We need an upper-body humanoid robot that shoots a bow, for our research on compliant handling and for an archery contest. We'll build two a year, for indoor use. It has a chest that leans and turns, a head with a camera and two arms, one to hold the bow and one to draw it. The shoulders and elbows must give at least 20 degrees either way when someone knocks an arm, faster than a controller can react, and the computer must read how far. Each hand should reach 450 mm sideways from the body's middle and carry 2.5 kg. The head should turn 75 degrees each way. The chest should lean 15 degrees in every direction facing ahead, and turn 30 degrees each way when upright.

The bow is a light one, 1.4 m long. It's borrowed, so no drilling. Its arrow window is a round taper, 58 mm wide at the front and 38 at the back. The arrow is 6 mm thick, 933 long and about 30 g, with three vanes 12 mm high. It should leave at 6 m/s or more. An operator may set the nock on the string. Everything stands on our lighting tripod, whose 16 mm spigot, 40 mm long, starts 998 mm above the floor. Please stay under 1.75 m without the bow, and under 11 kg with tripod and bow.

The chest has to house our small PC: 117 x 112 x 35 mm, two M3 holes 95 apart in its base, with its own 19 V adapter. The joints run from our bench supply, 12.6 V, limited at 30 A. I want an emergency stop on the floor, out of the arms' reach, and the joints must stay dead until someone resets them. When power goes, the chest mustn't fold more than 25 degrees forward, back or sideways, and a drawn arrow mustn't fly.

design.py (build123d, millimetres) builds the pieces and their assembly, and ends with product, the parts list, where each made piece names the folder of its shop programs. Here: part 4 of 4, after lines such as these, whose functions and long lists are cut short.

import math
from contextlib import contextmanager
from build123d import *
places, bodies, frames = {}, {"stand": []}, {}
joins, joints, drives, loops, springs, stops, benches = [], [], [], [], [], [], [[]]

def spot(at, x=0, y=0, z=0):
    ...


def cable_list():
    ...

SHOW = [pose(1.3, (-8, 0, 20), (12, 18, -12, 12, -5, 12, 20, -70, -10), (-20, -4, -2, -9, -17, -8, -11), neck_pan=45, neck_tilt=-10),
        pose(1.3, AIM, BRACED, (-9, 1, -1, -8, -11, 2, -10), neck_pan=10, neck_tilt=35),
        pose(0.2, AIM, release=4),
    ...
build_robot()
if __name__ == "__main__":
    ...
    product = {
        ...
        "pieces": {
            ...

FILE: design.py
            "Magnet": {"bought": "MAGNET 6x2.5"},
        },
        "bodies": bodies,
        "joins": joins,
        "joints": joints,
        "loops": loops,
        "springs": springs,
        "stops": stops,
        "drives": drives,
        "tools": [{"on": "Ball hand-1", "at": spot(frames["bow"][1]), "payload_kg": 2.5},
                  {"on": "Arrow jaw-1", "at": spot(frames["arrow"][1]), "payload_kg": 2.5}],
        # Rails: 12.6 V for the servos from a bench supply that limits at 30 A, by the XT60 plug and a 2.5 mm2 silicone pair to the power board; 19 V, 2.1 A
        #   for the computer from its own adapter, by the in-line socket and a lead that ends in yellow cores; 5 V, 0.5 A from each USB port of the
        #   computer; 3.3 V, 20 mA from each spring board's own regulator.
        # Each of the 15 servos holds its driver and encoder and has no brake. Each has an outlet, a 3 A slow fuse and a four-core lead of its own (ground,
        #   12.6 V and the RS-485 pair, AWG 22), so no plug carries another servo's current. It takes 1.3 A at its lasting torque (MX-64: 1 A). The fuse
        #   passes the 4 A of a draw and the 5.2 A of a stall for some seconds, and opens before they overheat the 3 A contacts. A draw takes 20 A in all.
        # The spring boards of each arm share an outlet with a 0.5 A fuse; thin four-core leads run from board to board.
        # The computer reaches the pair by the white USB lead, the bus board and a link to the power board, which also tells it when the rail is dead; it
        #   then drops its goals. The camera has its own USB cord.
        # The servos' rail passes four transistors and a 35 A relay in series. Either contact of the latching stop on the floor, or the right roof switch,
        #   opens both, and they stay open until the left roof switch resets them. The waist then sinks onto its buffers, and the closing spring keeps the arrow.
        "cables": cable_list(),
        "order": benches[0],
        "show": SHOW,
        "beside": ["Supply plug-1", "Computer socket-1", "Stop box-1", "Stop button-1", "Foot saddle-1", "Foot saddle-2", "Foot saddle-3"],
        "spec": {"grams": 8400, "volts": 12.6},
    }
